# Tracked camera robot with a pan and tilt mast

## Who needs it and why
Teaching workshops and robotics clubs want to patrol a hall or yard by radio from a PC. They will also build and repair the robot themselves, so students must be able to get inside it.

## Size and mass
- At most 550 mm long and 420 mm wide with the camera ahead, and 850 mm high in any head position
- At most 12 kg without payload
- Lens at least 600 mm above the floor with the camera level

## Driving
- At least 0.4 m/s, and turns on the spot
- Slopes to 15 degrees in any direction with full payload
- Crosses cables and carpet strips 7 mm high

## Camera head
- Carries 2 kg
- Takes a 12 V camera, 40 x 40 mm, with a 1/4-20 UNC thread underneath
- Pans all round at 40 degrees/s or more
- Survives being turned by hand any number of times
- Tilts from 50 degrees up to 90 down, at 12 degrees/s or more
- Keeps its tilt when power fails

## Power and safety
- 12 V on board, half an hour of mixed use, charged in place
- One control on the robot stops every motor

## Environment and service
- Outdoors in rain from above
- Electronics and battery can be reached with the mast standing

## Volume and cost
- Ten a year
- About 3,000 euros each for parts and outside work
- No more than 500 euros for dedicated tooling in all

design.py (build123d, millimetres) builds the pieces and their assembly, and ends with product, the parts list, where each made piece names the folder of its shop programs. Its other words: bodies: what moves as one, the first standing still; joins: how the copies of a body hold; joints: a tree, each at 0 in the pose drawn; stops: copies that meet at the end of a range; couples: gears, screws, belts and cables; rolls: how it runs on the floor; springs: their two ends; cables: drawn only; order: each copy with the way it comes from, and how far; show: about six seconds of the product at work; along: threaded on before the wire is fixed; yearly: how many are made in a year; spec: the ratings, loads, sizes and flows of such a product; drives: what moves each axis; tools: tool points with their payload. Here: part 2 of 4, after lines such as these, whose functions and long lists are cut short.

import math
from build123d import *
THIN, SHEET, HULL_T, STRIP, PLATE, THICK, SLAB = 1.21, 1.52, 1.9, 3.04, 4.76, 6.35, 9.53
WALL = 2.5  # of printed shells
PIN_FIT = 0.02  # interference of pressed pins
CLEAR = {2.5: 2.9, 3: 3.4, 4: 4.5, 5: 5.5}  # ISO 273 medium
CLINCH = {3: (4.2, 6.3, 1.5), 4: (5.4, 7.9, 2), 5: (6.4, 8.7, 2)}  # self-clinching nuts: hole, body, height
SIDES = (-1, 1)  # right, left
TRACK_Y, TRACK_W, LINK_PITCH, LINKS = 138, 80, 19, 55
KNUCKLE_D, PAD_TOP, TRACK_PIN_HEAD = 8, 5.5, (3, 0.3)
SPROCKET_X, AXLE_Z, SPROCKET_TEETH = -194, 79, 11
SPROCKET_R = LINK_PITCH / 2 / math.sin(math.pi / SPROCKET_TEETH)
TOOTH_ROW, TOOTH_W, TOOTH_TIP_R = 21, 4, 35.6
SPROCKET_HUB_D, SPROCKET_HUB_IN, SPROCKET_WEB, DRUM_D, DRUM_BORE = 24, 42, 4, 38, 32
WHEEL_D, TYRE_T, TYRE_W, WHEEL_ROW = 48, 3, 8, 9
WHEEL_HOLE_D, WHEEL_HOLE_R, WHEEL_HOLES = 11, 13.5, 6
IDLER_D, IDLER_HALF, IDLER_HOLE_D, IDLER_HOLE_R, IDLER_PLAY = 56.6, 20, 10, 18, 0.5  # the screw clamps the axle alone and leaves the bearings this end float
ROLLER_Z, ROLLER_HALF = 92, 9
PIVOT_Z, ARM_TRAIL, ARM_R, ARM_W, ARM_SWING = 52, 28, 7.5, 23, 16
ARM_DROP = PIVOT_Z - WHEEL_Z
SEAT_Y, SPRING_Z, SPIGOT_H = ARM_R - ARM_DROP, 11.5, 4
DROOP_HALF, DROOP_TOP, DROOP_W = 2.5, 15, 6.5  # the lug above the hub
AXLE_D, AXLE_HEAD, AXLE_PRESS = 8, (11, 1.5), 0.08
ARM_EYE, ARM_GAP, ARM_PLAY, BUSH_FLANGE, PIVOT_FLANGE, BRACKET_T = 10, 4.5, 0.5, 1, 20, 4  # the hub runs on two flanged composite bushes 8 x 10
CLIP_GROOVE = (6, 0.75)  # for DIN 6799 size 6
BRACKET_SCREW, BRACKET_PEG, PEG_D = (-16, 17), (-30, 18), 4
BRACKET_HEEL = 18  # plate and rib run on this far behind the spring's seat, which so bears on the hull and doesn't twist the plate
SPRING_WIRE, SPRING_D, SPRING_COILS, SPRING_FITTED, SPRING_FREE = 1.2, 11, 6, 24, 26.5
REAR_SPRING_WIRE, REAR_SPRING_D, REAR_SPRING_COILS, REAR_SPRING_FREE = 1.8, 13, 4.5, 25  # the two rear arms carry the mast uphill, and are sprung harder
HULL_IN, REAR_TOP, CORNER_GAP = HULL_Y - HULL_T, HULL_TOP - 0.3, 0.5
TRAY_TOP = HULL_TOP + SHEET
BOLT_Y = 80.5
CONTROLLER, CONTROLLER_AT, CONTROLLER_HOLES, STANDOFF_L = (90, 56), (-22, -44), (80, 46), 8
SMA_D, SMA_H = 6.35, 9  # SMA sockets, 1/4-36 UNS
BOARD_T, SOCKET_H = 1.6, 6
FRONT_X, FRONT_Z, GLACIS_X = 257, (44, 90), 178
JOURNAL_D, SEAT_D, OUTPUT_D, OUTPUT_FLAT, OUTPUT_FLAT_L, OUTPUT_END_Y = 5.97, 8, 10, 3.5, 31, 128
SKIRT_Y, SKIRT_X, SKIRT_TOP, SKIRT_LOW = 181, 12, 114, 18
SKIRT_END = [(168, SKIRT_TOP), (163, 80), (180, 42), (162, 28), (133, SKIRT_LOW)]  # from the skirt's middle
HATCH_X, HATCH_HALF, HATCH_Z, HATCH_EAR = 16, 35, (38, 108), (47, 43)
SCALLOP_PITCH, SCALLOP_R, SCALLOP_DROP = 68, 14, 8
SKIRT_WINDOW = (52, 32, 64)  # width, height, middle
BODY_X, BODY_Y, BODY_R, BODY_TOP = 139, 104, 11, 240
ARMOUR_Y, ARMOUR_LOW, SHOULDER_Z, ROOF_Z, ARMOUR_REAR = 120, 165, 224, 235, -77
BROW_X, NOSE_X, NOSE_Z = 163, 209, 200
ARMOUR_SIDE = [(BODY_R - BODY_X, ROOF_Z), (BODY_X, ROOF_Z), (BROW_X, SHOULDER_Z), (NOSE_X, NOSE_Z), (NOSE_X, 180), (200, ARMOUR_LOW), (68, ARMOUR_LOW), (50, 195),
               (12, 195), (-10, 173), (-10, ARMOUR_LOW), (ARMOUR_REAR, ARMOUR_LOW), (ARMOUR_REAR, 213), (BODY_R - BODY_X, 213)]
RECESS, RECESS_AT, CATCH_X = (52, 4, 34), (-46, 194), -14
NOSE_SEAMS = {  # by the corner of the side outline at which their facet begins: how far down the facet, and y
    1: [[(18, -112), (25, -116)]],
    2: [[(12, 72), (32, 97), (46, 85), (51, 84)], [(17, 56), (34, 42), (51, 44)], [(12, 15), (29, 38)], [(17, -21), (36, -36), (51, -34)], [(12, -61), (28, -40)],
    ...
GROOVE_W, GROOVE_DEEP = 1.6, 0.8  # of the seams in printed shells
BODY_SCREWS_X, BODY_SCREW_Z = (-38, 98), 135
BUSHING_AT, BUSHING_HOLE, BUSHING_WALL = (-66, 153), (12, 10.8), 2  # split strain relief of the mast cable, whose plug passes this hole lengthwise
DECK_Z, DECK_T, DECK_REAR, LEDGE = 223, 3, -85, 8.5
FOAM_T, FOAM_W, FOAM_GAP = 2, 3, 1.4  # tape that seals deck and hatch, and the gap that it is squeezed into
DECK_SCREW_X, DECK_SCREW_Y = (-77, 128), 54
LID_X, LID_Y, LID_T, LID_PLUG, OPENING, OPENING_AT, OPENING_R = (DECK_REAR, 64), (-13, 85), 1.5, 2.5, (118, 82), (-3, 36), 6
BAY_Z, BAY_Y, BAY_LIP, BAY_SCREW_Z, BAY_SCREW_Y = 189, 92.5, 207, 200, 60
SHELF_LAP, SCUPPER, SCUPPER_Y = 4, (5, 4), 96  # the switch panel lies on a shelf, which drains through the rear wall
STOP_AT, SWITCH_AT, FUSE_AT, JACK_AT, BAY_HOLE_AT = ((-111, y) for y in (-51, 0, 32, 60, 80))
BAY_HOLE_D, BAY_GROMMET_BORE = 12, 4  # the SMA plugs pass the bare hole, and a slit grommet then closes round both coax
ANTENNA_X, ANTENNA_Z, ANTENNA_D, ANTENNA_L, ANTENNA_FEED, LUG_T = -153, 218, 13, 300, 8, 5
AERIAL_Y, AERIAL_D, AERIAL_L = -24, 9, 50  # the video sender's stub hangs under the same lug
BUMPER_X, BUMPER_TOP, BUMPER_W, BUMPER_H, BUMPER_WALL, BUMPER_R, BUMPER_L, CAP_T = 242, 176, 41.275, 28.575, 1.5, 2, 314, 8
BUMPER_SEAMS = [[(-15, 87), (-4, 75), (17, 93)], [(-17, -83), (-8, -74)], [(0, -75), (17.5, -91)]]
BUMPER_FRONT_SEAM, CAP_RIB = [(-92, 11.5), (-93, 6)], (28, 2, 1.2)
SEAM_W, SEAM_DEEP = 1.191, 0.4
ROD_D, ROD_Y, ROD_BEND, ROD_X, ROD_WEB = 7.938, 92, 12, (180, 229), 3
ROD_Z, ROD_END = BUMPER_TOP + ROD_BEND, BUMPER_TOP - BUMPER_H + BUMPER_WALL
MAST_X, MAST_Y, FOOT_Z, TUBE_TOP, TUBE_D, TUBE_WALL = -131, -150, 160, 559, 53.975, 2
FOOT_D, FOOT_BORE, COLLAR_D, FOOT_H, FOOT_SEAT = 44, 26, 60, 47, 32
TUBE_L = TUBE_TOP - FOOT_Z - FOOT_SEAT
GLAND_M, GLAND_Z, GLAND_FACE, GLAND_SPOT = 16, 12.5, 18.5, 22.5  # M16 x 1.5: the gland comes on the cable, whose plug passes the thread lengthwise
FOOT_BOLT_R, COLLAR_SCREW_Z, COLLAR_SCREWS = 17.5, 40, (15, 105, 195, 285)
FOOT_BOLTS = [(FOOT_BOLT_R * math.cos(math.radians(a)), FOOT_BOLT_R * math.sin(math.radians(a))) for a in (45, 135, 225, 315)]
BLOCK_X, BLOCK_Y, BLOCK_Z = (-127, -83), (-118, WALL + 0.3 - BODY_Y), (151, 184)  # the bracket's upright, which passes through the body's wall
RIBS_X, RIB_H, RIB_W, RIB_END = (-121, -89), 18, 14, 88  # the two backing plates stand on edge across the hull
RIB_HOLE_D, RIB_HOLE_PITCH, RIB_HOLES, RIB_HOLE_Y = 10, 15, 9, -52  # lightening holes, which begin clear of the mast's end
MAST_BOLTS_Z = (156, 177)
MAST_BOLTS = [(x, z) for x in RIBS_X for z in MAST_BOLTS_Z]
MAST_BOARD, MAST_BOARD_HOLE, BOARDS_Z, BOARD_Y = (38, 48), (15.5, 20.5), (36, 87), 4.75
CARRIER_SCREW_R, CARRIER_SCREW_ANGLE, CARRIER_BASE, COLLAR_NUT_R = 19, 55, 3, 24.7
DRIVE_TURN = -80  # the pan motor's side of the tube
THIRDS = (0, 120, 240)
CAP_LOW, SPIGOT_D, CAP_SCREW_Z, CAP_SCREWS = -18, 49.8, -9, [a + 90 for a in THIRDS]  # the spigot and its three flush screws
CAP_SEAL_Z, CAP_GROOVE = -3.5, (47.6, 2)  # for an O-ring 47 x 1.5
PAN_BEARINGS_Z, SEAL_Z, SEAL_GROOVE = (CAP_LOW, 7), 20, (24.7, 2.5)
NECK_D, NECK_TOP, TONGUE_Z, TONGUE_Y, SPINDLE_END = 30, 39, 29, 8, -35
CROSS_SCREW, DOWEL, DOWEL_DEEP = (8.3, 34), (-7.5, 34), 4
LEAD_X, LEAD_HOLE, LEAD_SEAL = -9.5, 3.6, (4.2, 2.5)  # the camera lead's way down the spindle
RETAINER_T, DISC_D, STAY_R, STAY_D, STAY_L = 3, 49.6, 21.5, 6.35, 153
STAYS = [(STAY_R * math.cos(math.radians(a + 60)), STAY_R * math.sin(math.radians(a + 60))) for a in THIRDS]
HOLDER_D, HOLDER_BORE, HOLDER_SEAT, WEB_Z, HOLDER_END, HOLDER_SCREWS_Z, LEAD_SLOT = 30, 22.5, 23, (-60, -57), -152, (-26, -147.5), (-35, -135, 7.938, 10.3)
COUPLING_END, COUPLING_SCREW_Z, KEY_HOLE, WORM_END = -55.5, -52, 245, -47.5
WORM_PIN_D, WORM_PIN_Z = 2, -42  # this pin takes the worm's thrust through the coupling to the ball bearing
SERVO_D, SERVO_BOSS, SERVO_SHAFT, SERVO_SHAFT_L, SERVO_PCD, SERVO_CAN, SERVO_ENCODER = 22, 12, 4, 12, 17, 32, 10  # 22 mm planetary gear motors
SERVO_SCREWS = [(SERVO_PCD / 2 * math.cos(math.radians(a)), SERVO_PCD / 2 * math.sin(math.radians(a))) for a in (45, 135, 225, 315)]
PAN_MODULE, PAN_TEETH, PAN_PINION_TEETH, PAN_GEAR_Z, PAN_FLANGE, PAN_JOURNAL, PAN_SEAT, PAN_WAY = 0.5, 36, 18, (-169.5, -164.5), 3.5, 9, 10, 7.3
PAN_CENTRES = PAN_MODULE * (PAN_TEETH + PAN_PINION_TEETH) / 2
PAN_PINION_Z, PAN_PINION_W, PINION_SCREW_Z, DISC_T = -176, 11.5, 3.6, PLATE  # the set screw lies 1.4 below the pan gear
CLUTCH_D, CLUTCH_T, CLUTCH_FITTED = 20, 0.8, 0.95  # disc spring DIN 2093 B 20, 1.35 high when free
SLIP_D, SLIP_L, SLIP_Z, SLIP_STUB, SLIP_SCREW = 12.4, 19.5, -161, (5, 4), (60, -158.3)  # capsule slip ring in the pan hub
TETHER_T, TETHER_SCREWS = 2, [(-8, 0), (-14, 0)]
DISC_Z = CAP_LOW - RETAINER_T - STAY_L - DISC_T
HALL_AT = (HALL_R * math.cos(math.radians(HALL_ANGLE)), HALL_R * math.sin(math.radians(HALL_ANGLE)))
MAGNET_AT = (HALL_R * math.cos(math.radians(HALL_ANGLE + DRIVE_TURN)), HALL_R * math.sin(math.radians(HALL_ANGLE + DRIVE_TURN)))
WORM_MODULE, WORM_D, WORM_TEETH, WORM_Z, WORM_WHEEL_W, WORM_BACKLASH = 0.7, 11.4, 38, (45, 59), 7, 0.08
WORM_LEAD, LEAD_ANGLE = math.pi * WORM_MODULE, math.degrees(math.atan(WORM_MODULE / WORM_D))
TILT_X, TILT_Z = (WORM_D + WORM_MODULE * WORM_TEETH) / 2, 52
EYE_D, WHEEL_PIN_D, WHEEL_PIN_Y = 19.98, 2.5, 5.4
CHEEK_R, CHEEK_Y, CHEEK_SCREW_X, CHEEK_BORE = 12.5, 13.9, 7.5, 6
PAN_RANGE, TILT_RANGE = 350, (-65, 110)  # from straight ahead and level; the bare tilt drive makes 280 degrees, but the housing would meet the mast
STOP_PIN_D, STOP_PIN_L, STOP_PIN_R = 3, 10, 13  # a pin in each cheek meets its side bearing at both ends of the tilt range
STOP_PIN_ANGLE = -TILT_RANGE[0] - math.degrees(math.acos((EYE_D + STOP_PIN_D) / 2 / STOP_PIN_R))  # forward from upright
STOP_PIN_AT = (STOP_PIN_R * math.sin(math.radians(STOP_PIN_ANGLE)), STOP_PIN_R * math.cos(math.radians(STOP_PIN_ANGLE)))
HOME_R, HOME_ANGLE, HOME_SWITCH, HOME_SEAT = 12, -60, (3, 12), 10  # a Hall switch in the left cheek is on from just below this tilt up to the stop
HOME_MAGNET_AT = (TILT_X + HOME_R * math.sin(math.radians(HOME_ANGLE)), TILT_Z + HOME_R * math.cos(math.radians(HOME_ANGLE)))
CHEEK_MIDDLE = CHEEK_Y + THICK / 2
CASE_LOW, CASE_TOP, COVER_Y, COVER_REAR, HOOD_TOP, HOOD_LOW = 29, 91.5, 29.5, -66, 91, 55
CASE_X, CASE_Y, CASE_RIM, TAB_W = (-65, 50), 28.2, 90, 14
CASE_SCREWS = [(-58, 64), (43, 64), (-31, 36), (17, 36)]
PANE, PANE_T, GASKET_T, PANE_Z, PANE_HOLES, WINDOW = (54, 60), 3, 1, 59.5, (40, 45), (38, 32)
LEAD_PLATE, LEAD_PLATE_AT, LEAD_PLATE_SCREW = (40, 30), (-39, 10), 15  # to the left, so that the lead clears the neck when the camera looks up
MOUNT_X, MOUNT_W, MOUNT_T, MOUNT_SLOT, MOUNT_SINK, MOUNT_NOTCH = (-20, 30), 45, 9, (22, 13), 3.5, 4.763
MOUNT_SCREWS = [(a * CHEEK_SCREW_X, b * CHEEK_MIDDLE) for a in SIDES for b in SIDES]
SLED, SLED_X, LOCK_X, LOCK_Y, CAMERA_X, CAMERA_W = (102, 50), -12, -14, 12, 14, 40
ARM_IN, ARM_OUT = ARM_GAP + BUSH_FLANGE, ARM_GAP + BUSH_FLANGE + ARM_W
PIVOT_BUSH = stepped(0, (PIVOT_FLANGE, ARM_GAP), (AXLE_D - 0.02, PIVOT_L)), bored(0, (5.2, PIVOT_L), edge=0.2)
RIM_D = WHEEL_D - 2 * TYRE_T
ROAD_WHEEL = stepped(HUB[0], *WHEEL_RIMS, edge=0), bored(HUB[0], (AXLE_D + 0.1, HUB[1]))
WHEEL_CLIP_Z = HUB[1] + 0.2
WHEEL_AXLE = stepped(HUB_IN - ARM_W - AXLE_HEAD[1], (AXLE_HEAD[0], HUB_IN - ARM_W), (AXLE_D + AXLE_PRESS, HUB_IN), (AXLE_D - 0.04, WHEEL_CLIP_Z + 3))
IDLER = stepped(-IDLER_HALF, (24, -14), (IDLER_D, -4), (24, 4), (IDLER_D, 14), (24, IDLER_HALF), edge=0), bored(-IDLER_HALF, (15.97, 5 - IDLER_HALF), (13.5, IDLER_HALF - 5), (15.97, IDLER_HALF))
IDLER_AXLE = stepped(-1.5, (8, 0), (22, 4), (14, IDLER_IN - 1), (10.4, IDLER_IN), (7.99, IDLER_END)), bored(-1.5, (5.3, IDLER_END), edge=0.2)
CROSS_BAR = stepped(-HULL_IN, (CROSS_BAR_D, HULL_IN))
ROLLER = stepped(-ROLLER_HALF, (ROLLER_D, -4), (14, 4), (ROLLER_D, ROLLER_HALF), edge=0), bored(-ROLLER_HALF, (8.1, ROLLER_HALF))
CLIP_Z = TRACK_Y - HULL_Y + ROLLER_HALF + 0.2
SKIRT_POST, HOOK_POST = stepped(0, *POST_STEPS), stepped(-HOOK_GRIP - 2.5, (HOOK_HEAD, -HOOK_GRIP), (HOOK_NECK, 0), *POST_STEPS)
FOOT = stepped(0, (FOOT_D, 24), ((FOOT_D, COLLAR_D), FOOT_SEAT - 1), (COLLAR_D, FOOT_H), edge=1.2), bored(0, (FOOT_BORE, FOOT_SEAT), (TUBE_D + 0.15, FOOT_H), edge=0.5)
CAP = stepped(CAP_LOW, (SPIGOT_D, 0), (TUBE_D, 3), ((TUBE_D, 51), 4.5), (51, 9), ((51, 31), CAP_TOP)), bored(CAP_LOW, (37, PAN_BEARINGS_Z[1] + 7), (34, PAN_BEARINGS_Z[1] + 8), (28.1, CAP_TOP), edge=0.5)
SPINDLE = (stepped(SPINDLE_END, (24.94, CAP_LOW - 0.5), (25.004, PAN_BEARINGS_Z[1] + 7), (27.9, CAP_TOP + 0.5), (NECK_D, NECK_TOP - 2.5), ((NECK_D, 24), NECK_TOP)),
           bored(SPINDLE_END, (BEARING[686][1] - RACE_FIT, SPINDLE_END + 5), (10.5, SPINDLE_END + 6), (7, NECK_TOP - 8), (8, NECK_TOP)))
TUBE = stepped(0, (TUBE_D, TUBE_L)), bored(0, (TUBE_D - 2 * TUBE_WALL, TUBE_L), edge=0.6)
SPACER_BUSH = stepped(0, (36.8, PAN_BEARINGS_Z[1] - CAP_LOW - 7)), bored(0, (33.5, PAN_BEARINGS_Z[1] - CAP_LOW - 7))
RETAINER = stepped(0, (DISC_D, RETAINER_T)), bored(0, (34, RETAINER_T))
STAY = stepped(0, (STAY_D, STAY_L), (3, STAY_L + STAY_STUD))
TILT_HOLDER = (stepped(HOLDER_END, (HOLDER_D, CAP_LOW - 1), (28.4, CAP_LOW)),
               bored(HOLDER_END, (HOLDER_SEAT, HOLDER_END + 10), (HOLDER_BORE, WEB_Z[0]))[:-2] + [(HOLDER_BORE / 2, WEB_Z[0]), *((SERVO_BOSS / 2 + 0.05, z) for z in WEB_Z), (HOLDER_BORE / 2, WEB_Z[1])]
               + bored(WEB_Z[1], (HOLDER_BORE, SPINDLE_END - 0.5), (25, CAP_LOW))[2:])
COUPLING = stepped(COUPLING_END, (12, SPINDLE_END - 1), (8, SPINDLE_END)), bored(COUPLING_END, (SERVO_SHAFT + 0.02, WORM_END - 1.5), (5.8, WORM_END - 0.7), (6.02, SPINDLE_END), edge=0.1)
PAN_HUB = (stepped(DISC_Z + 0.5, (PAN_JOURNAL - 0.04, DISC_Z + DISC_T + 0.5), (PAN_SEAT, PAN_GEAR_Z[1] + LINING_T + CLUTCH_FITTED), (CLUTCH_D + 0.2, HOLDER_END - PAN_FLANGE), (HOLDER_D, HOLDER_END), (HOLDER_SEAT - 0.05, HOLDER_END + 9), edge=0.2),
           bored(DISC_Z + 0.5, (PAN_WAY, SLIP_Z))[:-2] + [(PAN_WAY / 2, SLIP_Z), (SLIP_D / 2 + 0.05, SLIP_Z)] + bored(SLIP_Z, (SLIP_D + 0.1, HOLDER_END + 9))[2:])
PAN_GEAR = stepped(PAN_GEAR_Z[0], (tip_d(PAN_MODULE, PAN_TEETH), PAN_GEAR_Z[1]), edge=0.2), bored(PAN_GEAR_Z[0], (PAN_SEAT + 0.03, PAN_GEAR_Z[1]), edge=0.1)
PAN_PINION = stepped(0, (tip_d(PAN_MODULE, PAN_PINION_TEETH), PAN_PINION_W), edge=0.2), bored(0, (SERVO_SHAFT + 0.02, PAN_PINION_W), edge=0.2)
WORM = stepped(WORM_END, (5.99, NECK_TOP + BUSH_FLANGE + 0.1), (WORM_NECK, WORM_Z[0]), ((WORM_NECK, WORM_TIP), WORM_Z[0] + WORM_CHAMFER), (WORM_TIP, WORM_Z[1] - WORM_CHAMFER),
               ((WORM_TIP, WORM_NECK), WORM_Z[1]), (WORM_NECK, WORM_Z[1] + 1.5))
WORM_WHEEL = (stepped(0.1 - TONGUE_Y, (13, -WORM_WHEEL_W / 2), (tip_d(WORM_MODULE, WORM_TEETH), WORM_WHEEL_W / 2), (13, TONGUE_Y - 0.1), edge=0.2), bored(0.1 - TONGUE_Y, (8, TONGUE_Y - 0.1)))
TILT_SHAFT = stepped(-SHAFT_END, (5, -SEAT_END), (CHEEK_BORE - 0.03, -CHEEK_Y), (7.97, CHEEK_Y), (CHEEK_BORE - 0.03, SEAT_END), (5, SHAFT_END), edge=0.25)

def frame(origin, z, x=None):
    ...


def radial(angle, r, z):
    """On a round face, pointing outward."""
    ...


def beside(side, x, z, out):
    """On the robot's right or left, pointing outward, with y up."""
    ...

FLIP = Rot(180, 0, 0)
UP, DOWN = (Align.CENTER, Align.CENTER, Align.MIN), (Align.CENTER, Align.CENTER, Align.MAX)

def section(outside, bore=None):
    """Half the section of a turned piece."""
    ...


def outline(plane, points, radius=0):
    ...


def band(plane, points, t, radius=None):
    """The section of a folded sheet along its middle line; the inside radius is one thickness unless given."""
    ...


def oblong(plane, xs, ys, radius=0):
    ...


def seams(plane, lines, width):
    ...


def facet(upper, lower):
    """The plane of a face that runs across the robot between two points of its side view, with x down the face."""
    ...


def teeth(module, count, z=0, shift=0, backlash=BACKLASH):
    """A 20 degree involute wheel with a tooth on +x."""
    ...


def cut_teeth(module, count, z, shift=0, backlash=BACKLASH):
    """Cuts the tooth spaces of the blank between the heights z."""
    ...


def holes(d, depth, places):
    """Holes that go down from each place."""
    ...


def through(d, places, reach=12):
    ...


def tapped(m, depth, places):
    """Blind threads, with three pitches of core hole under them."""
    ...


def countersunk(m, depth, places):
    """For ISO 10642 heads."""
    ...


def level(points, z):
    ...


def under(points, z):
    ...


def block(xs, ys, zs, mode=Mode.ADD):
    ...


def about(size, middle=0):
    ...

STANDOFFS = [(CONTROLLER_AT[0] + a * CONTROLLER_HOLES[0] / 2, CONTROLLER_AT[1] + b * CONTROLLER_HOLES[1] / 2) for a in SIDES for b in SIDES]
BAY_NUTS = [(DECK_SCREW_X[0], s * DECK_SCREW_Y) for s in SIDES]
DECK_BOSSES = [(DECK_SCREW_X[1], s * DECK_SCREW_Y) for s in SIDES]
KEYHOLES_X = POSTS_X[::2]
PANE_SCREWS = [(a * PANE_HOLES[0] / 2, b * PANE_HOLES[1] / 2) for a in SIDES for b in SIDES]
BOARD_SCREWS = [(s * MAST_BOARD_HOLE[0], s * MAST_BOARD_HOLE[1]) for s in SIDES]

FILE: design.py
# ---- Running gear
def make_sprocket():
    seat, stop = KNUCKLE_D / 2 + 0.3, OUTPUT_END_Y - TRACK_Y
    with BuildPart() as sprocket:
        with BuildSketch(*(Plane.XY.offset(s * TOOTH_ROW - TOOTH_W / 2) for s in SIDES)):
            Circle(TOOTH_TIP_R)
            with PolarLocations(SPROCKET_R, SPROCKET_TEETH, 90):
                Circle(seat, mode=Mode.SUBTRACT)
                Polygon((-seat / 2, -seat * 0.866), (6, -seat * 0.866 - 4.7), (6, seat * 0.866 + 4.7), (-seat / 2, seat * 0.866), align=None, mode=Mode.SUBTRACT)
            with PolarLocations(24.5, SPROCKET_TEETH, 90 + 180 / SPROCKET_TEETH):
                Circle(3, mode=Mode.SUBTRACT)
        extrude(amount=TOOTH_W)
        Cylinder(DRUM_D / 2, 2 * TOOTH_ROW + TOOTH_W)
        holes(DRUM_BORE, TOOTH_ROW + TOOTH_W / 2 - stop - SPROCKET_WEB, [Pos(0, 0, TOOTH_ROW + TOOTH_W / 2)])
        with Locations((0, 0, -SPROCKET_HUB_IN)):
            Cylinder(SPROCKET_HUB_D / 2, SPROCKET_HUB_IN - TOOTH_ROW, align=UP)
        with BuildSketch(Plane.XY.offset(-SPROCKET_HUB_IN)):  # D bore
            Circle(OUTPUT_D / 2 + 0.05)
            with Locations((0, OUTPUT_FLAT + 0.1 + 2)):
                Rectangle(OUTPUT_D, 4, mode=Mode.SUBTRACT)
        extrude(amount=SPROCKET_HUB_IN + stop, mode=Mode.SUBTRACT)
        holes(OUTPUT_D + 0.8, 2, [Pos(0, 0, -SPROCKET_HUB_IN) * FLIP])
        through(CLEAR[4], [Pos(0, 0, stop)])
    return sprocket.part


def make_idler():
    with BuildPart() as idler:
        revolve(section(*IDLER), Axis.Z)
        through(IDLER_HOLE_D, PolarLocations(IDLER_HOLE_R, WHEEL_HOLES).locations, IDLER_HALF)
    return idler.part


def make_idler_axle():
    with BuildPart() as axle:
        revolve(section(*IDLER_AXLE), Axis.Z)
    return axle.part


def make_cross_bar():
    with BuildPart() as bar:
        revolve(section(CROSS_BAR), Axis.Z)
        tapped(5, 13, [Pos(0, 0, HULL_IN), Pos(0, 0, -HULL_IN) * FLIP])
    return bar.part


def cut_clip_groove(z):
    revolve(oblong(Plane.XZ, (CLIP_GROOVE[0] / 2, 5), (z, z + CLIP_GROOVE[1])), Axis.Z, mode=Mode.SUBTRACT)


def make_wheel_axle():
    with BuildPart() as axle:
        revolve(section(WHEEL_AXLE), Axis.Z)
        cut_clip_groove(WHEEL_CLIP_Z)
    return axle.part


def make_pivot_bush():
    with BuildPart() as bush:
        revolve(section(*PIVOT_BUSH), Axis.Z)
    return bush.part


def make_road_wheel():
    with BuildPart() as wheel:
        revolve(section(*ROAD_WHEEL), Axis.Z)
        through(WHEEL_HOLE_D, PolarLocations(WHEEL_HOLE_R, WHEEL_HOLES).locations, 2 * WHEEL_ROW)
    return wheel.part


def make_tyre():
    with BuildPart() as tyre:
        Cylinder(WHEEL_D / 2, TYRE_W)
        Cylinder(RIM_D / 2, TYRE_W, mode=Mode.SUBTRACT)
    return tyre.part


def make_swing_arm():
    x, y, swing = -ARM_TRAIL, -ARM_DROP, math.radians(ARM_SWING)
    spring = SPRING_Z - ARM_IN
    with BuildPart() as arm:
        with BuildSketch():
            SlotCenterPoint((x / 2, y / 2), (0, 0), 2 * ARM_R)
            add(oblong(Plane.XY, about(2 * ARM_R, x), (y, SEAT_Y)))
            add(outline(Plane.XY, [(x - ARM_R, SEAT_Y), (x + ARM_R, SEAT_Y), (x + ARM_R + 5, SEAT_Y + 10), (x - ARM_R, SEAT_Y + 10)]), mode=Mode.SUBTRACT)  # the spring's seat
        extrude(amount=ARM_W)
        extrude(oblong(Plane.XY, about(2 * DROOP_HALF), (0, DROOP_TOP), 1), DROOP_W)
        with Locations(frame((x, SEAT_Y, spring), (0, 1, 0))):
            Cone(4, 3.2, SPIGOT_H + 1.2, align=UP)
        holes(10, 4, [frame((x, SEAT_Y + SPIGOT_H, spring), (math.sin(swing), -math.cos(swing), 0))])  # the spigot's face lies level at full bump
        through(ARM_EYE, [Pos(0, 0, 0)], ARM_W)
        through(AXLE_D, [Pos(x, y, 0)], ARM_W)
    return arm.part


def make_arm_bracket():
    seat, half, swing = SEAT_Y + SPRING_FITTED, PIVOT_FLANGE / 2 + 3, math.radians(ARM_SWING)
    bump = ARM_TRAIL * math.sin(swing) + (SEAT_Y + SPIGOT_H) * math.cos(swing)  # where the spring's two spigots meet
    heel = seat + BRACKET_HEEL
    with BuildPart() as bracket:
        extrude(outline(Plane.XY, [(-half, -half), (half, -half), (half, 6), (-ARM_TRAIL + 7, heel), (-ARM_TRAIL - 7, heel), (-ARM_TRAIL - 7, seat), (-ARM_TRAIL, seat), (-half, 4)], 1.5), BRACKET_T)
        block((-DROOP_HALF - 6.5, -DROOP_HALF), (DROOP_TOP - 4, DROOP_TOP + 2), (0, ARM_IN + DROOP_W))  # droop stop
        extrude(outline(Plane.YZ.offset(-ARM_TRAIL - 6), [(seat, 0), (seat + 9, 0), (seat + 9, BRACKET_T), (seat + 3, SPRING_Z + 6), (seat, SPRING_Z + 6)]), 12)  # spring seat
        extrude(outline(Plane.YZ.offset(-ARM_TRAIL), [(seat + 3, BRACKET_T), (heel - 1, BRACKET_T), (seat + 3, SPRING_Z + 6)]), BRACKET_T / 2, both=True)  # its rib
        with Locations(frame((-ARM_TRAIL, seat, SPRING_Z), (0, -1, 0))):
            Cone(4, 2.2, seat - bump, align=UP)
        with Locations(BRACKET_PEG):
            Cylinder(PEG_D / 2, HULL_T + 0.5, align=DOWN)
        chamfer(bracket.edges().group_by(Axis.Z)[0], 0.5)
        through(PIVOT_FLANGE + 0.3, [Pos(0, 0, 0)], BRACKET_T)
        through(CLEAR[4], [Pos(*BRACKET_SCREW)])
    return bracket.part


def arm_coil(outer, wire):
    # the coil is drawn as its envelope
    with BuildPart() as spring:
        Cylinder(outer / 2, SPRING_FITTED, align=UP)
        Cylinder(outer / 2 - wire, SPRING_FITTED, align=UP, mode=Mode.SUBTRACT)
    return spring.part


def make_arm_spring():
    return arm_coil(SPRING_D, SPRING_WIRE)


def make_rear_arm_spring():
    return arm_coil(REAR_SPRING_D, REAR_SPRING_WIRE)


def make_return_roller():
    with BuildPart() as roller:
        revolve(section(*ROLLER), Axis.Z)
    return roller.part


def make_skirt_post():
    with BuildPart() as post:
        revolve(section(SKIRT_POST), Axis.Z)
        cut_clip_groove(CLIP_Z)
        tapped(4, 11, [Pos(0, 0, SKIRT_POST[-1][1]), FLIP])
    return post.part


def make_hook_post():
    with BuildPart() as post:
        revolve(section(HOOK_POST), Axis.Z)
        cut_clip_groove(CLIP_Z)
        tapped(4, 11, [Pos(0, 0, HOOK_POST[-1][1])])
    return post.part


HATCH_EARS = [(HATCH_X + s * HATCH_EAR[0], HATCH_EAR[1]) for s in SIDES]


def make_skirt():
    rear, front = ([(SKIRT_X + s * x, z) for x, z in SKIRT_END] for s in SIDES)
    with BuildPart() as skirt:
        with BuildSketch() as shape:
            with BuildLine():
                ThreePointArc(*rear[:3])
                Polyline(*rear[2:], *front[:1:-1])
                ThreePointArc(*front[2::-1])
                Line(front[0], rear[0])
            make_face()
            fillet(shape.vertices(), 2)
            with Locations(*((HATCH_X + k * SCALLOP_PITCH, SKIRT_LOW - SCALLOP_DROP + SCALLOP_R) for k in (-1, 0, 1))):
                Circle(SCALLOP_R)
            with Locations((HATCH_X, SKIRT_WINDOW[2])):
                RectangleRounded(*SKIRT_WINDOW[:2], 5, mode=Mode.SUBTRACT)
        extrude(amount=SHEET, dir=(0, 0, 1))
        through(4, level([(x, ROLLER_Z) for x in KEYHOLES_X], 0))  # flush studs
        through(CLEAR[4], [Pos(HATCH_X, ROLLER_Z)])
        through(CLINCH[3][0], level(HATCH_EARS, 0))
    return skirt.part


def make_skirt_hatch():
    half = [(HATCH_EAR[0] + 5, HATCH_Z[0]), (HATCH_EAR[0] + 5, HATCH_EAR[1] + 5), (HATCH_HALF, HATCH_EAR[1] + 5), (HATCH_HALF, HATCH_Z[1])]
    with BuildPart() as hatch:
        extrude(outline(Plane.XY, half + [(-x, z) for x, z in half[::-1]], 2), SHEET)
        through(CLEAR[4], [Pos(0, ROLLER_Z)])
        through(CLEAR[3], level([(s * HATCH_EAR[0], HATCH_EAR[1]) for s in SIDES], 0))
    return hatch.part


# ---- Upper body
def armour(inset):
    """The side panels and the nose as one solid, less inset all round."""
    half = [(ARMOUR_Y, ARMOUR_LOW), (ARMOUR_Y, SHOULDER_Z), (BODY_Y, ROOF_Z)]
    with BuildPart() as solid:
        for plane, points, mode in ((Plane.XZ, ARMOUR_SIDE, Mode.ADD), (Plane.YZ, half + [(-y, z) for y, z in half[::-1]], Mode.INTERSECT)):
            with BuildSketch(plane):
                Polygon(*points, align=None)
                if inset:
                    offset(amount=-inset, kind=Kind.INTERSECTION)
            extrude(amount=2 * BODY_X, both=True, mode=mode)
        for s in SIDES:  # the sunken panel
            block(about(RECESS[0] + 2 * inset, RECESS_AT[0]), (s * (ARMOUR_Y - RECESS[1] - inset), s * ARMOUR_Y), about(RECESS[2] + 2 * inset, RECESS_AT[1]), Mode.SUBTRACT)
    return solid.part


def tub(z, inset=0, front=BODY_X):
    return oblong(Plane.XY.offset(z), (inset - BODY_X, front - inset), about(2 * (BODY_Y - inset)), BODY_R - inset)


def make_upper_body():
    rods = [frame((NOSE_X, s * ROD_Y, ROD_Z), (1, 0, 0)) for s in SIDES]
    ledge, shelf, dam = DECK_Z - FOAM_GAP - 3, BAY_Z - SHEET, DECK_REAR + 0.3
    with BuildPart() as room:
        add(armour(WALL))
        block((-BODY_X, ARMOUR_REAR + WALL), about(2 * ARMOUR_Y), (0, BODY_TOP), Mode.SUBTRACT)
        extrude(tub(ledge), BODY_TOP - ledge, mode=Mode.SUBTRACT)
        extrude(tub(TRAY_TOP, WALL), BODY_TOP - TRAY_TOP)
        extrude(tub(TRAY_TOP, WALL, GLACIS_X), ARMOUR_LOW + 5 - TRAY_TOP)
        with BuildSketch(Plane.XY.offset(ledge)):  # the deck's ledge
            add(oblong(Plane.XY, (dam, BODY_X), about(2 * BODY_Y)))
            add(oblong(Plane.XY, (-BODY_X, BODY_X - WALL - LEDGE), about(2 * (BODY_Y - WALL - LEDGE)), 5), mode=Mode.SUBTRACT)
        extrude(amount=3, mode=Mode.SUBTRACT)
        holes(8, 10, level(DECK_BOSSES, DECK_Z))
        with BuildSketch(Plane.XY.offset(shelf)):
            add(oblong(Plane.XY, (-BODY_X, dam), about(2 * BODY_Y)))
            add(oblong(Plane.XY, (WALL + SHELF_LAP + 1 - BODY_X, 0), about(2 * (BAY_Y - SHELF_LAP)), 3), mode=Mode.SUBTRACT)
        extrude(amount=-WALL, mode=Mode.SUBTRACT)
        holes(14, NOSE_X - ROD_X[0] + 4, rods)  # sockets of the bumper's arms
        for s in SIDES:
            block((dam, dam + WALL), (s * (BAY_Y - SHELF_LAP), s * BODY_Y), (shelf - WALL, ledge), Mode.SUBTRACT)  # closes the switch well beside the panel
            block((ROD_X[0] - 4, NOSE_X), about(ROD_WEB, s * ROD_Y), (ARMOUR_LOW, ROOF_Z), Mode.SUBTRACT)  # webs tie each socket to roof, floor and side
            block((ROD_X[0] - 4, NOSE_X), (s * ROD_Y, s * ARMOUR_Y), about(ROD_WEB, ROD_Z), Mode.SUBTRACT)
    with BuildPart() as body:
        extrude(tub(TRAY_TOP), BODY_TOP - TRAY_TOP)
        extrude(tub(TRAY_TOP, 0, GLACIS_X), ARMOUR_LOW + 5 - TRAY_TOP)
        add(armour(0))
        add(room.part, mode=Mode.SUBTRACT)
        for k, lines in NOSE_SEAMS.items():
            extrude(seams(facet(*ARMOUR_SIDE[k:k + 2]), lines, GROOVE_W), -GROOVE_DEEP, mode=Mode.SUBTRACT)
        for s in SIDES:  # a catch strip with two studs on each side panel
            with BuildSketch(Plane(beside(s, CATCH_X, RECESS_AT[1], ARMOUR_Y))):
                SlotCenterToCenter(RECESS[2], 7, rotation=90)
            extrude(amount=1.5)
            with Locations(*(beside(s, CATCH_X, z, ARMOUR_Y) for z in about(RECESS[2], RECESS_AT[1]))):
                Cone(2.8, 1.8, 3.2, align=UP)
        extrude(oblong(Plane.XY.offset(ANTENNA_Z - LUG_T), (ANTENNA_X - 11, 1 - BODY_X), (AERIAL_Y - 8, 14), 1), LUG_T)  # the antenna's lug
        for s in SIDES:
            extrude(outline(Plane.XZ.offset(s * 12.5), [(ANTENNA_X - 9, ANTENNA_Z - LUG_T), (-BODY_X, ANTENNA_Z - LUG_T), (-BODY_X, ANTENNA_Z - 26)]), WALL / 2, both=True)
        through(8.4, [Pos(ANTENNA_X, 0, ANTENNA_Z)], 6)
        through(SMA_D + 0.35, [Pos(ANTENNA_X, AERIAL_Y, ANTENNA_Z)], 6)
        for s in SIDES:
            block((-BODY_X, BODY_R - BODY_X), about(SCUPPER[0], s * SCUPPER_Y), (shelf, shelf + SCUPPER[1]), Mode.SUBTRACT)
        holes(ROD_D + 0.25, NOSE_X - ROD_X[0], rods)
        holes(CLEAR[5], NOSE_X - ROD_X[0] + 5, rods)
        holes(2.2, 10, level(DECK_BOSSES, DECK_Z))
        through(CLEAR[4], [beside(s, x, BODY_SCREW_Z, BODY_Y) for s in SIDES for x in BODY_SCREWS_X], 3)
        block((BLOCK_X[0] - 0.3, BLOCK_X[1] + 0.3), (-BODY_Y, WALL - BODY_Y), (BLOCK_Z[0] - 0.3, BLOCK_Z[1] + 0.3), Mode.SUBTRACT)  # the mast bracket's window
        holes(18, WALL - BUSHING_WALL, [beside(-1, *BUSHING_AT, BODY_Y - WALL) * FLIP])
        with BuildSketch(Plane(beside(-1, *BUSHING_AT, BODY_Y))):
            Circle(BUSHING_HOLE[0] / 2)
            Rectangle(*BUSHING_HOLE, mode=Mode.INTERSECT)
        extrude(amount=-WALL, mode=Mode.SUBTRACT)
        through(CLEAR[3], [frame((-BODY_X, s * BAY_SCREW_Y, BAY_SCREW_Z), (-1, 0, 0)) for s in SIDES], 3)
    return body.part


def make_switch_panel():
    t = SHEET
    rear, front, floor, top = WALL - BODY_X + t / 2, DECK_REAR - t / 2, BAY_Z - t / 2, DECK_Z - t / 2
    with BuildPart() as panel:
        extrude(band(Plane.XZ, [(rear, BAY_LIP), (rear, floor), (front, floor), (front, top), (DECK_SCREW_X[0] + 7, top)], t), BAY_Y, both=True)
        for d, at in ((22.3, STOP_AT), (12.2, FUSE_AT), (12.2, SWITCH_AT), (8.2, JACK_AT), (BAY_HOLE_D, BAY_HOLE_AT)):
            through(d, level([at], BAY_Z), 3)
        through(CLINCH[3][0], level(BAY_NUTS, DECK_Z) + [frame((rear, s * BAY_SCREW_Y, BAY_SCREW_Z), (1, 0, 0)) for s in SIDES], 3)
    return panel.part


def make_deck():
    with BuildPart() as deck:
        with BuildSketch():
            add(tub(0, WALL + 0.4))
            add(oblong(Plane.XY, (-BODY_X, DECK_REAR), about(2 * BODY_Y)), mode=Mode.SUBTRACT)
            with Locations(OPENING_AT):
                RectangleRounded(*OPENING, OPENING_R, mode=Mode.SUBTRACT)
        extrude(amount=DECK_T)
        through(CLEAR[3], level(BAY_NUTS + DECK_BOSSES, 0))
    return deck.part


def make_deck_hatch():
    with BuildPart() as hatch:
        extrude(oblong(Plane.XY, LID_X, LID_Y, 2), LID_T)
        extrude(oblong(Plane.XY, *(about(size - 2 * FOAM_GAP, middle) for size, middle in zip(OPENING, OPENING_AT)), OPENING_R - FOAM_GAP), -LID_PLUG)
        through(CLEAR[3], level(BAY_NUTS[1:], 0))
    return hatch.part


def make_bumper():
    with BuildPart() as bumper:
        with BuildSketch(Plane.XZ):
            RectangleRounded(BUMPER_W, BUMPER_H, BUMPER_R)
            RectangleRounded(BUMPER_W - 2 * BUMPER_WALL, BUMPER_H - 2 * BUMPER_WALL, BUMPER_R - BUMPER_WALL, mode=Mode.SUBTRACT)
        extrude(amount=BUMPER_L / 2, both=True)
        arms = [(ROD_X[1] - BUMPER_X, s * ROD_Y) for s in SIDES]
        holes(8.1, 3, level(arms, BUMPER_H / 2))
        holes(CLEAR[5], 3, under(arms, -BUMPER_H / 2))
        extrude(seams(Plane.XY.offset(BUMPER_H / 2), BUMPER_SEAMS, SEAM_W), SEAM_DEEP, dir=(0, 0, -1), mode=Mode.SUBTRACT)
        extrude(seams(Plane.YZ.offset(BUMPER_W / 2), [BUMPER_FRONT_SEAM], SEAM_W), SEAM_DEEP, dir=(-1, 0, 0), mode=Mode.SUBTRACT)
    return bumper.part


def make_bumper_cap():
    plug = BUMPER_W - 2 * BUMPER_WALL - 0.2, BUMPER_H - 2 * BUMPER_WALL - 0.2
    with BuildPart() as cap:
        extrude(oblong(Plane.XY, about(BUMPER_W), about(BUMPER_H), BUMPER_R), CAP_T)
        fillet(cap.edges().group_by(Axis.Z)[-1], 1.5)
        chamfer(cap.edges().group_by(Axis.Z)[0], 0.6)
        extrude(oblong(Plane.XY, about(plug[0]), about(plug[1]), 1.5), -10)
        chamfer(cap.edges().group_by(Axis.Z)[0], 0.6)
        block(about(CAP_RIB[0]), about(2 * CAP_RIB[2], BUMPER_H / 2), (0.6, 0.6 + CAP_RIB[1]))
        block(about(plug[0] - 4), about(plug[1] - 4), (-10, CAP_T - WALL), Mode.SUBTRACT)
    return cap.part


def make_bumper_arm():
    reach, drop = ROD_X[1] - ROD_X[0], ROD_Z - ROD_END
    with BuildPart() as arm:
        with BuildLine(Plane.XZ):
            FilletPolyline((0, 0), (reach, 0), (reach, -drop), radius=ROD_BEND)
        with BuildSketch(Plane.YZ):
            Circle(ROD_D / 2)
        sweep()
        tapped(5, 10, [frame((0, 0, 0), (-1, 0, 0)), Pos(reach, 0, -drop) * FLIP])
    return arm.part


# ---- Mast
RIB_BOLT_HOLES = [frame((BLOCK_Y[1] + RIB_W, z, 0), (1, 0, 0)) for z in MAST_BOLTS_Z]
RIB_SCREW_HOLES = [frame((s * BOLT_Y, TRAY_TOP + RIB_H, 0), (0, 1, 0)) for s in SIDES]
RIB_WEB_HOLES = [Pos(RIB_HOLE_Y + k * RIB_HOLE_PITCH, TRAY_TOP + RIB_H / 2, SLAB / 2) for k in range(RIB_HOLES)]


def backing_blank():
    outer, inner, top = BLOCK_Y[1], BLOCK_Y[1] + RIB_W, TRAY_TOP + RIB_H
    with BuildPart() as blank:
        extrude(outline(Plane.XY, [(outer, TRAY_TOP), (RIB_END, TRAY_TOP), (RIB_END, top), (inner, top), (inner, BLOCK_Z[1]), (outer, BLOCK_Z[1])], 2.5), SLAB / 2, both=True)
    return blank.part


def make_backing_plate():
    with BuildPart() as plate:
        add(backing_blank())
        holes(CLEAR[5], RIB_W, RIB_BOLT_HOLES)
        holes(CLEAR[4], RIB_H, RIB_SCREW_HOLES)
        holes(RIB_HOLE_D, SLAB, RIB_WEB_HOLES)
    return plate.part


BLOCK_HOLES = [(MAST_X + x, MAST_Y + y) for x, y in [(0, 0), *FOOT_BOLTS]]  # the middle one drains the foot
BLOCK_THREADS, BLOCK_THREAD_L = [frame((x, BLOCK_Y[1], z), (0, 1, 0)) for x, z in MAST_BOLTS], 12


def mast_bracket_outline():
    mast, r = Vector(MAST_X, MAST_Y), FOOT_D / 2 + 1
    ends = [Vector(x, BLOCK_Y[0]) for x in BLOCK_X]
    touch = [mast + (end - mast).normalized().rotate(Axis.Z, -s * math.degrees(math.acos(r / (end - mast).length))) * r for s, end in zip(SIDES, ends)]
    with BuildSketch() as shape:
        with BuildLine():
            Polyline(touch[0], ends[0], *((x, BLOCK_Y[1]) for x in BLOCK_X), ends[1], touch[1])
            ThreePointArc(touch[1], mast - Vector(0, r), touch[0])
        make_face()
        fillet(shape.vertices().sort_by_distance(ends[0])[0], 8)
    return shape.sketch


def make_mast_bracket():
    with BuildPart() as bracket:
        extrude(Pos(0, 0, BLOCK_Z[0]) * mast_bracket_outline(), BLOCK_Z[1] - BLOCK_Z[0], dir=(0, 0, 1))
        block(about(3 * FOOT_D, MAST_X), (MAST_Y - FOOT_D, BLOCK_Y[0]), (FOOT_Z, BLOCK_Z[1]), Mode.SUBTRACT)
        through(CLEAR[5], level(BLOCK_HOLES, FOOT_Z))
        tapped(5, BLOCK_THREAD_L, BLOCK_THREADS)
    return bracket.part


CARRIER_SCREWS = [(s * CARRIER_SCREW_R * math.cos(math.radians(CARRIER_SCREW_ANGLE)), s * CARRIER_SCREW_R * math.sin(math.radians(CARRIER_SCREW_ANGLE))) for s in SIDES]
COLLAR_NUTS = [radial(a, COLLAR_NUT_R, COLLAR_SCREW_Z - FOOT_SEAT) * FLIP * Rot(0, 0, 90) for a in COLLAR_SCREWS]


def make_mast_foot():
    with BuildPart() as foot:
        revolve(section(*FOOT), Axis.Z)
        tapped(5, 10, under(FOOT_BOLTS, 0))
        tapped(3, 7, level(CARRIER_SCREWS, FOOT_SEAT))
        holes(CLEAR[4], 6, [radial(a, COLLAR_D / 2, COLLAR_SCREW_Z) for a in COLLAR_SCREWS])
        holes(GLAND_SPOT, FOOT_D / 2 - GLAND_FACE, [radial(0, FOOT_D / 2, GLAND_Z)])
        holes(GLAND_M, FOOT_D / 2, [radial(0, FOOT_D / 2, GLAND_Z)])
    return foot.part


TUBE_FOOT_HOLES = [radial(a, TUBE_D / 2, COLLAR_SCREW_Z - FOOT_SEAT) for a in COLLAR_SCREWS]

TUBE_TOP_HOLES = [radial(a + DRIVE_TURN, TUBE_D / 2, TUBE_L + CAP_SCREW_Z) for a in CAP_SCREWS]


def make_mast_tube():
    with BuildPart() as tube:
        revolve(section(*TUBE), Axis.Z)
        holes(CLEAR[4], 5, TUBE_FOOT_HOLES)
        countersunk(3, 5, TUBE_TOP_HOLES)
    return tube.part


def make_board_carrier():
    radius = TUBE_D / 2 - TUBE_WALL - 0.5
    bosses = [frame((a * MAST_BOARD_HOLE[0], 0, z + b * MAST_BOARD_HOLE[1]), (0, 1, 0)) for z in BOARDS_Z for a in SIDES for b in SIDES]
    with BuildPart() as carrier:
        with PolarLocations(22.5, len(COLLAR_SCREWS), COLLAR_SCREWS[0]):  # cages for the collar screws' nuts
            Box(6, 11, 11.5, align=UP)
        Cylinder(radius, 12, align=UP, mode=Mode.INTERSECT)
        Cylinder(radius, CARRIER_BASE, align=UP)
        block(about(MAST_BOARD[0] + 2), about(WALL), (0, BOARDS_Z[1] + MAST_BOARD[1] / 2))
        for s in SIDES:  # edge ribs
            block(about(2, s * (MAST_BOARD[0] / 2 + 1.5)), about(12), (0, BOARDS_Z[1] + MAST_BOARD[1] / 2))
        with Locations(*bosses):
            Cylinder(2.8, 2 * BOARD_Y)
        through(1.7, bosses, BOARD_Y)
        through(FOOT_BORE, [Pos(0, 0, 0)], 11)
        for z in BOARDS_Z:
            extrude(oblong(Plane.XZ, about(20), about(32, z), 4), WALL, both=True, mode=Mode.SUBTRACT)
        through(CLEAR[3], level(CARRIER_SCREWS, 0), 4)
        with BuildSketch(*map(Plane, COLLAR_NUTS)):
            RegularPolygon(7.25 / 2, 6, major_radius=False)
        extrude(amount=3.4, mode=Mode.SUBTRACT)
        through(CLEAR[4], COLLAR_NUTS, 7)
    return carrier.part


def make_board(size, screws, hole):
    with BuildPart() as board:
        Box(*size, BOARD_T, align=UP)
        through(hole, level(screws, 0))
    return board.part


CONTROLLER_SCREWS = [(x - CONTROLLER_AT[0], y - CONTROLLER_AT[1]) for x, y in STANDOFFS]


def make_vehicle_board():
    return make_board(CONTROLLER, CONTROLLER_SCREWS, 3.2)


def make_supply_board():
    return make_board(MAST_BOARD, BOARD_SCREWS, 2.2)


def make_processor_board():
    return make_board(MAST_BOARD, BOARD_SCREWS, 2.2)


def make_interface_board():
    return make_board(MAST_BOARD, BOARD_SCREWS, 2.2)


def make_driver_board():
    return make_board(MAST_BOARD, BOARD_SCREWS, 2.2)


# ---- Pan drive
def make_mast_cap():
    with BuildPart() as cap:
        revolve(section(*CAP), Axis.Z)
        tapped(3, 8, under(STAYS, CAP_LOW))
        revolve(oblong(Plane.XZ, (CAP_GROOVE[0] / 2, TUBE_D), about(CAP_GROOVE[1], CAP_SEAL_Z)), Axis.Z, mode=Mode.SUBTRACT)
        holes(3, 8, [radial(a, SPIGOT_D / 2, CAP_SCREW_Z) for a in CAP_SCREWS])
    return cap.part


def make_spacer_bush():
    with BuildPart() as bush:
        revolve(section(*SPACER_BUSH), Axis.Z)
    return bush.part


def make_bearing_retainer():
    with BuildPart() as ring:
        revolve(section(*RETAINER), Axis.Z)
        through(CLEAR[3], level(STAYS, 0))
    return ring.part


def make_drive_stay():
    with BuildPart() as stay:
        revolve(section(STAY), Axis.Z)
        tapped(3, 8, [FLIP])
    return stay.part


def make_spindle():
    with BuildPart() as spindle:
        revolve(section(*SPINDLE), Axis.Z)
        revolve(oblong(Plane.XZ, (SEAL_GROOVE[0] / 2, NECK_D), about(SEAL_GROOVE[1], SEAL_Z)), Axis.Z, mode=Mode.SUBTRACT)
        for s in SIDES:  # seats of the side bearing pieces
            block(about(NECK_D), (s * TONGUE_Y, s * NECK_D), (TONGUE_Z, NECK_TOP), Mode.SUBTRACT)
        through(4, [beside(1, *DOWEL, 0)])  # 4 H7, for both dowels
        through(5.1, [beside(1, *CROSS_SCREW, 0)])
        through(LEAD_HOLE, [Pos(LEAD_X, 0, 0)], 2 * NECK_TOP)
        holes(*LEAD_SEAL, [Pos(LEAD_X, 0, NECK_TOP)])
        holes(3, 12, [radial(a, 13, HOLDER_SCREWS_Z[0]) for a in THIRDS])
    return spindle.part


def make_tilt_motor_holder():
    with BuildPart() as holder:
        revolve(section(*TILT_HOLDER), Axis.Z)
        holes(CLEAR[2.5], WEB_Z[1] - WEB_Z[0], level(SERVO_SCREWS, WEB_Z[1]))
        countersunk(3, 5, [radial(a, HOLDER_D / 2, z) for a in THIRDS for z in HOLDER_SCREWS_Z])
        holes(4.5, 5, [radial(KEY_HOLE, HOLDER_D / 2, COUPLING_SCREW_Z)])  # for the key
        with BuildSketch(Plane.YZ.offset(-LEAD_SLOT[3])):  # the camera lead passes the motor in this slot
            with Locations((0, sum(LEAD_SLOT[:2]) / 2)):
                SlotCenterToCenter(LEAD_SLOT[0] - LEAD_SLOT[1], LEAD_SLOT[2], rotation=90)
        extrude(amount=-HOLDER_D / 2, mode=Mode.SUBTRACT)
    return holder.part


SLIP_SCREW_HOLE = radial(SLIP_SCREW[0], CLUTCH_D / 2 + 0.1, SLIP_SCREW[1])


def make_pan_hub():
    with BuildPart() as hub:
        revolve(section(*PAN_HUB), Axis.Z)
        holes(3, 7, [radial(a, HOLDER_SEAT / 2, HOLDER_SCREWS_Z[1]) for a in THIRDS] + [SLIP_SCREW_HOLE])
        holes(3.1, 2, under([MAGNET_AT], HOLDER_END - PAN_FLANGE))
    return hub.part


def make_pan_gear():
    with BuildPart() as gear:
        revolve(section(*PAN_GEAR), Axis.Z)
        cut_teeth(PAN_MODULE, PAN_TEETH, PAN_GEAR_Z)
    return gear.part


def make_pan_pinion():
    with BuildPart() as pinion:
        revolve(section(*PAN_PINION), Axis.Z)
        cut_teeth(PAN_MODULE, PAN_PINION_TEETH, (0, PAN_PINION_W))
        holes(3, 5, [radial(0, 5, PINION_SCREW_Z)])
    return pinion.part


PAN_MOTOR_SCREWS = [(PAN_CENTRES + x, y) for x, y in SERVO_SCREWS]


def make_pan_motor_holder():
    with BuildPart() as disc:
        Cylinder(DISC_D / 2, DISC_T, align=UP)
        through(PAN_JOURNAL + 0.03, [Pos(0, 0, 0)])
        through(SERVO_BOSS + 0.03, [Pos(PAN_CENTRES, 0, 0)])
        through(CLEAR[2.5], level(PAN_MOTOR_SCREWS, 0))
        through(CLEAR[3], level(STAYS, 0))
        through(4, level([HALL_AT], 0))
        through(2.5, level(TETHER_SCREWS, 0))
    return disc.part


def make_slip_ring_tether():
    """Holds the slip ring's rotor still and keeps its wires off the turning hub; they are laid in through the slit."""
    top, motor = SLIP_Z - 0.5 - DISC_Z, PAN_CENTRES - SERVO_D / 2 - 0.3
    with BuildPart() as tether:
        extrude(oblong(Plane.XY, (TETHER_SCREWS[1][0] - 3.5, PAN_WAY), about(9), 2), -TETHER_T)
        Cylinder(PAN_WAY / 2 - 0.25, top, align=UP)
        block((motor, PAN_CENTRES), about(PAN_SEAT), (-TETHER_T, 0.3), Mode.SUBTRACT)
        through(SLIP_STUB[0] + 0.1, [Pos(0, 0, 0)], top)
        block((0, PAN_WAY), about(2), (-TETHER_T, top), Mode.SUBTRACT)
        through(CLEAR[2.5], level(TETHER_SCREWS, 0))
    return tether.part


# ---- Tilt drive
def make_coupling():
    with BuildPart() as coupling:
        revolve(section(*COUPLING), Axis.Z)
        holes(3, 6, [radial(0, 6, COUPLING_SCREW_Z)])
        through(WORM_PIN_D - PIN_FIT, [radial(0, 0, WORM_PIN_Z)])
    return coupling.part


WORM_ROOT = WORM_D / 2 - 1.2 * WORM_MODULE
WORM_GAP = WORM_LEAD / 2 + WORM_BACKLASH - 2.4 * WORM_MODULE * math.tan(math.radians(20))  # width of the groove's floor


def make_worm():
    flank, first = 2 * math.tan(math.radians(20)), TILT_Z - 4 * WORM_LEAD
    groove = [(WORM_ROOT, first - WORM_GAP / 2), (WORM_ROOT + 2, first - WORM_GAP / 2 - flank), (WORM_ROOT + 2, first + WORM_GAP / 2 + flank), (WORM_ROOT, first + WORM_GAP / 2)]
    with BuildPart() as turn:
        sweep(outline(Plane.XZ, groove), Edge.make_helix(WORM_LEAD, WORM_LEAD, WORM_D / 2, (0, 0, first)), is_frenet=True)
    with BuildPart() as worm:
        revolve(section(WORM), Axis.Z)
        for k in range(8):
            add(Pos(0, 0, k * WORM_LEAD) * turn.part, mode=Mode.SUBTRACT)
        through(WORM_PIN_D - PIN_FIT, [radial(0, 0, WORM_PIN_Z)])
    return worm.part


def make_worm_wheel():
    twist = math.degrees(WORM_WHEEL_W * math.tan(math.radians(LEAD_ANGLE)) / (WORM_MODULE * WORM_TEETH / 2))
    rim = Solid.extrude_linear_with_rotation(Rot(0, 0, -twist / 2) * teeth(WORM_MODULE, WORM_TEETH, -WORM_WHEEL_W / 2), (0, 0, 0), (0, 0, WORM_WHEEL_W), twist)
    with BuildPart() as wheel:
        revolve(section(*WORM_WHEEL), Axis.Z)
        revolve(oblong(Plane.XZ, (9, TILT_X), about(WORM_WHEEL_W)), Axis.Z, mode=Mode.SUBTRACT)
        add(rim - Cylinder(9, WORM_WHEEL_W, mode=Mode.PRIVATE))
        through(WHEEL_PIN_D - PIN_FIT, [radial(90, 0, WHEEL_PIN_Y)], 8)
    return wheel.part


CHEEK_FLAT, CHEEK_FLAT_W = 2.55, 4.763


def make_tilt_shaft():
    with BuildPart() as shaft:
        revolve(section(TILT_SHAFT), Axis.Z)
        for s in SIDES:
            block((-4, -CHEEK_FLAT), about(6), about(CHEEK_FLAT_W, s * CHEEK_MIDDLE), Mode.SUBTRACT)
        through(WHEEL_PIN_D - PIN_FIT, [radial(90, 0, WHEEL_PIN_Y)])
    return shaft.part


def side_bearing_outline():
    r = EYE_D / 2
    eye, pin = Vector(TILT_X, TILT_Z), STOP_PIN_D / 2
    root, tip = (eye + Vector(pin, out).rotate(Axis.Z, -STOP_PIN_ANGLE - TILT_RANGE[1]) for out in (math.sqrt(r ** 2 - pin ** 2), STOP_PIN_R + pin))  # the face that stops the tilt downward
    with BuildSketch() as shape:
        with BuildLine():
            Polyline(eye + (0, r), (8, TILT_Z + r), (4, TILT_Z + 5), (4, NECK_TOP + 5))
            ThreePointArc((4, NECK_TOP + 5), (0, NECK_TOP + 1), (-4, NECK_TOP + 5))  # the worm shows through this gap
            Polyline((-4, NECK_TOP + 5), (-4, TILT_Z - 2), (-13, NECK_TOP - 1), (-13, TONGUE_Z), (13.5, TONGUE_Z), (13.5, tip.Y), tip, root)
            ThreePointArc(root, eye + (r, 0), eye + (0, r))
        make_face()
        fillet(shape.vertices().sort_by_distance((13.5, tip.Y))[0], 3.5)
        fillet(shape.vertices().sort_by_distance((-4, TILT_Z - 2))[0], 0.8)
    return shape.sketch


def side_bearing(screw_hole):
    with BuildPart() as piece:
        extrude(side_bearing_outline(), PLATE, dir=(0, 0, 1))
        through(10, [Pos(TILT_X, TILT_Z)])
        through(4, [Pos(*DOWEL)])  # 4 H7
        through(screw_hole, [Pos(*CROSS_SCREW)])
    return piece.part


def make_right_side_bearing():
    return side_bearing(5)  # tapped M5


def make_left_side_bearing():
    with BuildPart() as piece:
        add(side_bearing(5.1))
        holes(3.1, 2, under([HOME_MAGNET_AT], 0))
    return piece.part


def cheek_outline():
    with BuildSketch() as shape:
        Circle(CHEEK_R)
        Rectangle(2 * CHEEK_R, CASE_LOW, align=(Align.CENTER, Align.MIN))
    return shape.sketch


def make_cheek():
    with BuildPart() as cheek:
        extrude(cheek_outline(), THICK / 2, both=True)
        through(CHEEK_BORE, [Pos(0, 0, 0)])
        tapped(3, 9, [frame((s * CHEEK_SCREW_X, CASE_LOW, 0), (0, 1, 0)) for s in SIDES])
        holes(3, CHEEK_R, [radial(180, CHEEK_R, 0)])
        through(STOP_PIN_D - PIN_FIT, [Pos(*STOP_PIN_AT)])
        holes(HOME_SWITCH[0] + 0.1, CASE_LOW - HOME_SEAT, [frame((0, CASE_LOW, 0), (0, 1, 0))])
    return cheek.part


# ---- Camera housing
FRONT = frame((CASE_X[1], 0, PANE_Z), (1, 0, 0), (0, 1, 0))
LEAD_PLATE_SCREWS = [(LEAD_PLATE_AT[0] + s * LEAD_PLATE_SCREW, LEAD_PLATE_AT[1]) for s in SIDES]
LOCK_SCREWS = [(LOCK_X, s * LOCK_Y) for s in SIDES]


def make_inner_housing():
    t = THIN
    rear, front, floor, edge, side = CASE_X[0] + t / 2, CASE_X[1] - t / 2, CASE_LOW + t / 2, CASE_Y - 2 * t, CASE_Y - t / 2
    with BuildPart() as case:
        extrude(band(Plane.XZ, [(rear, CASE_RIM), (rear, floor), (front, floor), (front, CASE_RIM)], t), edge, both=True)
        for s in SIDES:
            extrude(band(Plane.YZ.offset(-45), [(s * (edge - 1), floor), (s * side, floor), (s * side, CASE_LOW + TAB_W)], t), 76, dir=(1, 0, 0))
            for x, tip in ((rear, CASE_X[0] + TAB_W), (front, CASE_X[1] - TAB_W)):
                extrude(band(Plane.XY.offset(CASE_LOW + 18), [(x, s * (edge - 1)), (x, s * side), (tip, s * side)], t), 40, dir=(0, 0, 1))
        through(2.7, [beside(s, x, z, side) for s in SIDES for x, z in CASE_SCREWS], 2)
        extrude(oblong(Plane(FRONT), about(WINDOW[0]), about(WINDOW[1]), 4), -t, mode=Mode.SUBTRACT)
        through(CLEAR[3], [FRONT * at for at in level(PANE_SCREWS, 0)] + level([*MOUNT_SCREWS, (0, CHEEK_MIDDLE)], floor), 2)
        extrude(oblong(Plane.XY.offset(CASE_LOW), *(about(18, middle) for middle in LEAD_PLATE_AT), 4), t, mode=Mode.SUBTRACT)
        through(2.2, level(LEAD_PLATE_SCREWS, floor), 2)
    return case.part


def make_housing_cover():
    t = THIN
    side, top, eave = COVER_Y - t / 2, CASE_TOP - t / 2, CASE_TOP - 2 * t - 0.5
    with BuildPart() as cover:
        extrude(band(Plane.YZ.offset(COVER_REAR), [(-side, CASE_LOW), (-side, top), (side, top), (side, CASE_LOW)], t), HOOD_TOP - COVER_REAR, dir=(1, 0, 0))
        extrude(outline(Plane.XZ, [(HOOD_LOW, CASE_LOW), (HOOD_TOP, CASE_LOW), (HOOD_TOP, eave)]), COVER_Y, both=True, mode=Mode.SUBTRACT)
        through(3.8, [beside(s, x, z, side) for s in SIDES for x, z in CASE_SCREWS], 2)
    return cover.part


def window_layer(t, window=True):
    with BuildPart() as layer:
        with BuildSketch():
            RectangleRounded(*PANE, 2)
            if window:
                RectangleRounded(*WINDOW, 4, mode=Mode.SUBTRACT)
        extrude(amount=t)
        through(CLEAR[3], level(PANE_SCREWS, 0))
    return layer.part


def make_pane_gasket():
    return window_layer(GASKET_T)


def make_pane():
    return window_layer(PANE_T, window=False)


def make_pane_retainer():
    return window_layer(THIN)


def make_connector_plate():
    with BuildPart() as plate:
        extrude(oblong(Plane.XY, about(LEAD_PLATE[0]), about(LEAD_PLATE[1]), 3), SHEET)
        through(5, [Pos(0, 0, 0)])
        through(3.2, level([(s * LEAD_PLATE_SCREW, 0) for s in SIDES], 0))
    return plate.part


def mount_outline():
    return oblong(Plane.XY, MOUNT_X, about(MOUNT_W), 3)


def make_housing_mount():
    with BuildPart() as mount:
        extrude(mount_outline(), MOUNT_T)
        with BuildSketch():  # room for the camera screw's head
            with Locations((CAMERA_X, 0)):
                SlotOverall(*MOUNT_SLOT)
            SlotCenterPoint((0, MOUNT_W / 2), (0, CHEEK_MIDDLE), MOUNT_NOTCH)  # and for the tilt switch's lead
        extrude(amount=MOUNT_T, mode=Mode.SUBTRACT)
        through(CLEAR[3], level(MOUNT_SCREWS, 0))
        holes(6.35, MOUNT_SINK, level(MOUNT_SCREWS, MOUNT_T))
        through(3, level(LOCK_SCREWS, 0))
    return mount.part


def make_camera_holder():
    with BuildPart() as sled:
        with BuildSketch():
            with Locations((SLED_X, 0)):
                RectangleRounded(*SLED, 3)
            with Locations(*((x - 2, y) for x, y in LOCK_SCREWS)):
                SlotCenterToCenter(4, CLEAR[3], mode=Mode.SUBTRACT)
            with Locations((LEAD_PLATE_AT[0] - 2, LEAD_PLATE_AT[1])):
                SlotOverall(20, 12, mode=Mode.SUBTRACT)
            with Locations((CAMERA_X, 0)):
                Circle(3.4, mode=Mode.SUBTRACT)  # for the 1/4-20 UNC camera screw
        extrude(amount=HULL_T)
    return sled.part


def make_camera_lock():
    with BuildPart() as lock:
        extrude(oblong(Plane.XY, about(11), about(2 * LOCK_Y + 14), 3), STRIP)
        through(CLEAR[3], level([(0, y) for _, y in LOCK_SCREWS], 0))
    return lock.part


# ---- Standard parts
HEX_KEY = {2.5: 2, 3: 2.5, 4: 3, 5: 4}
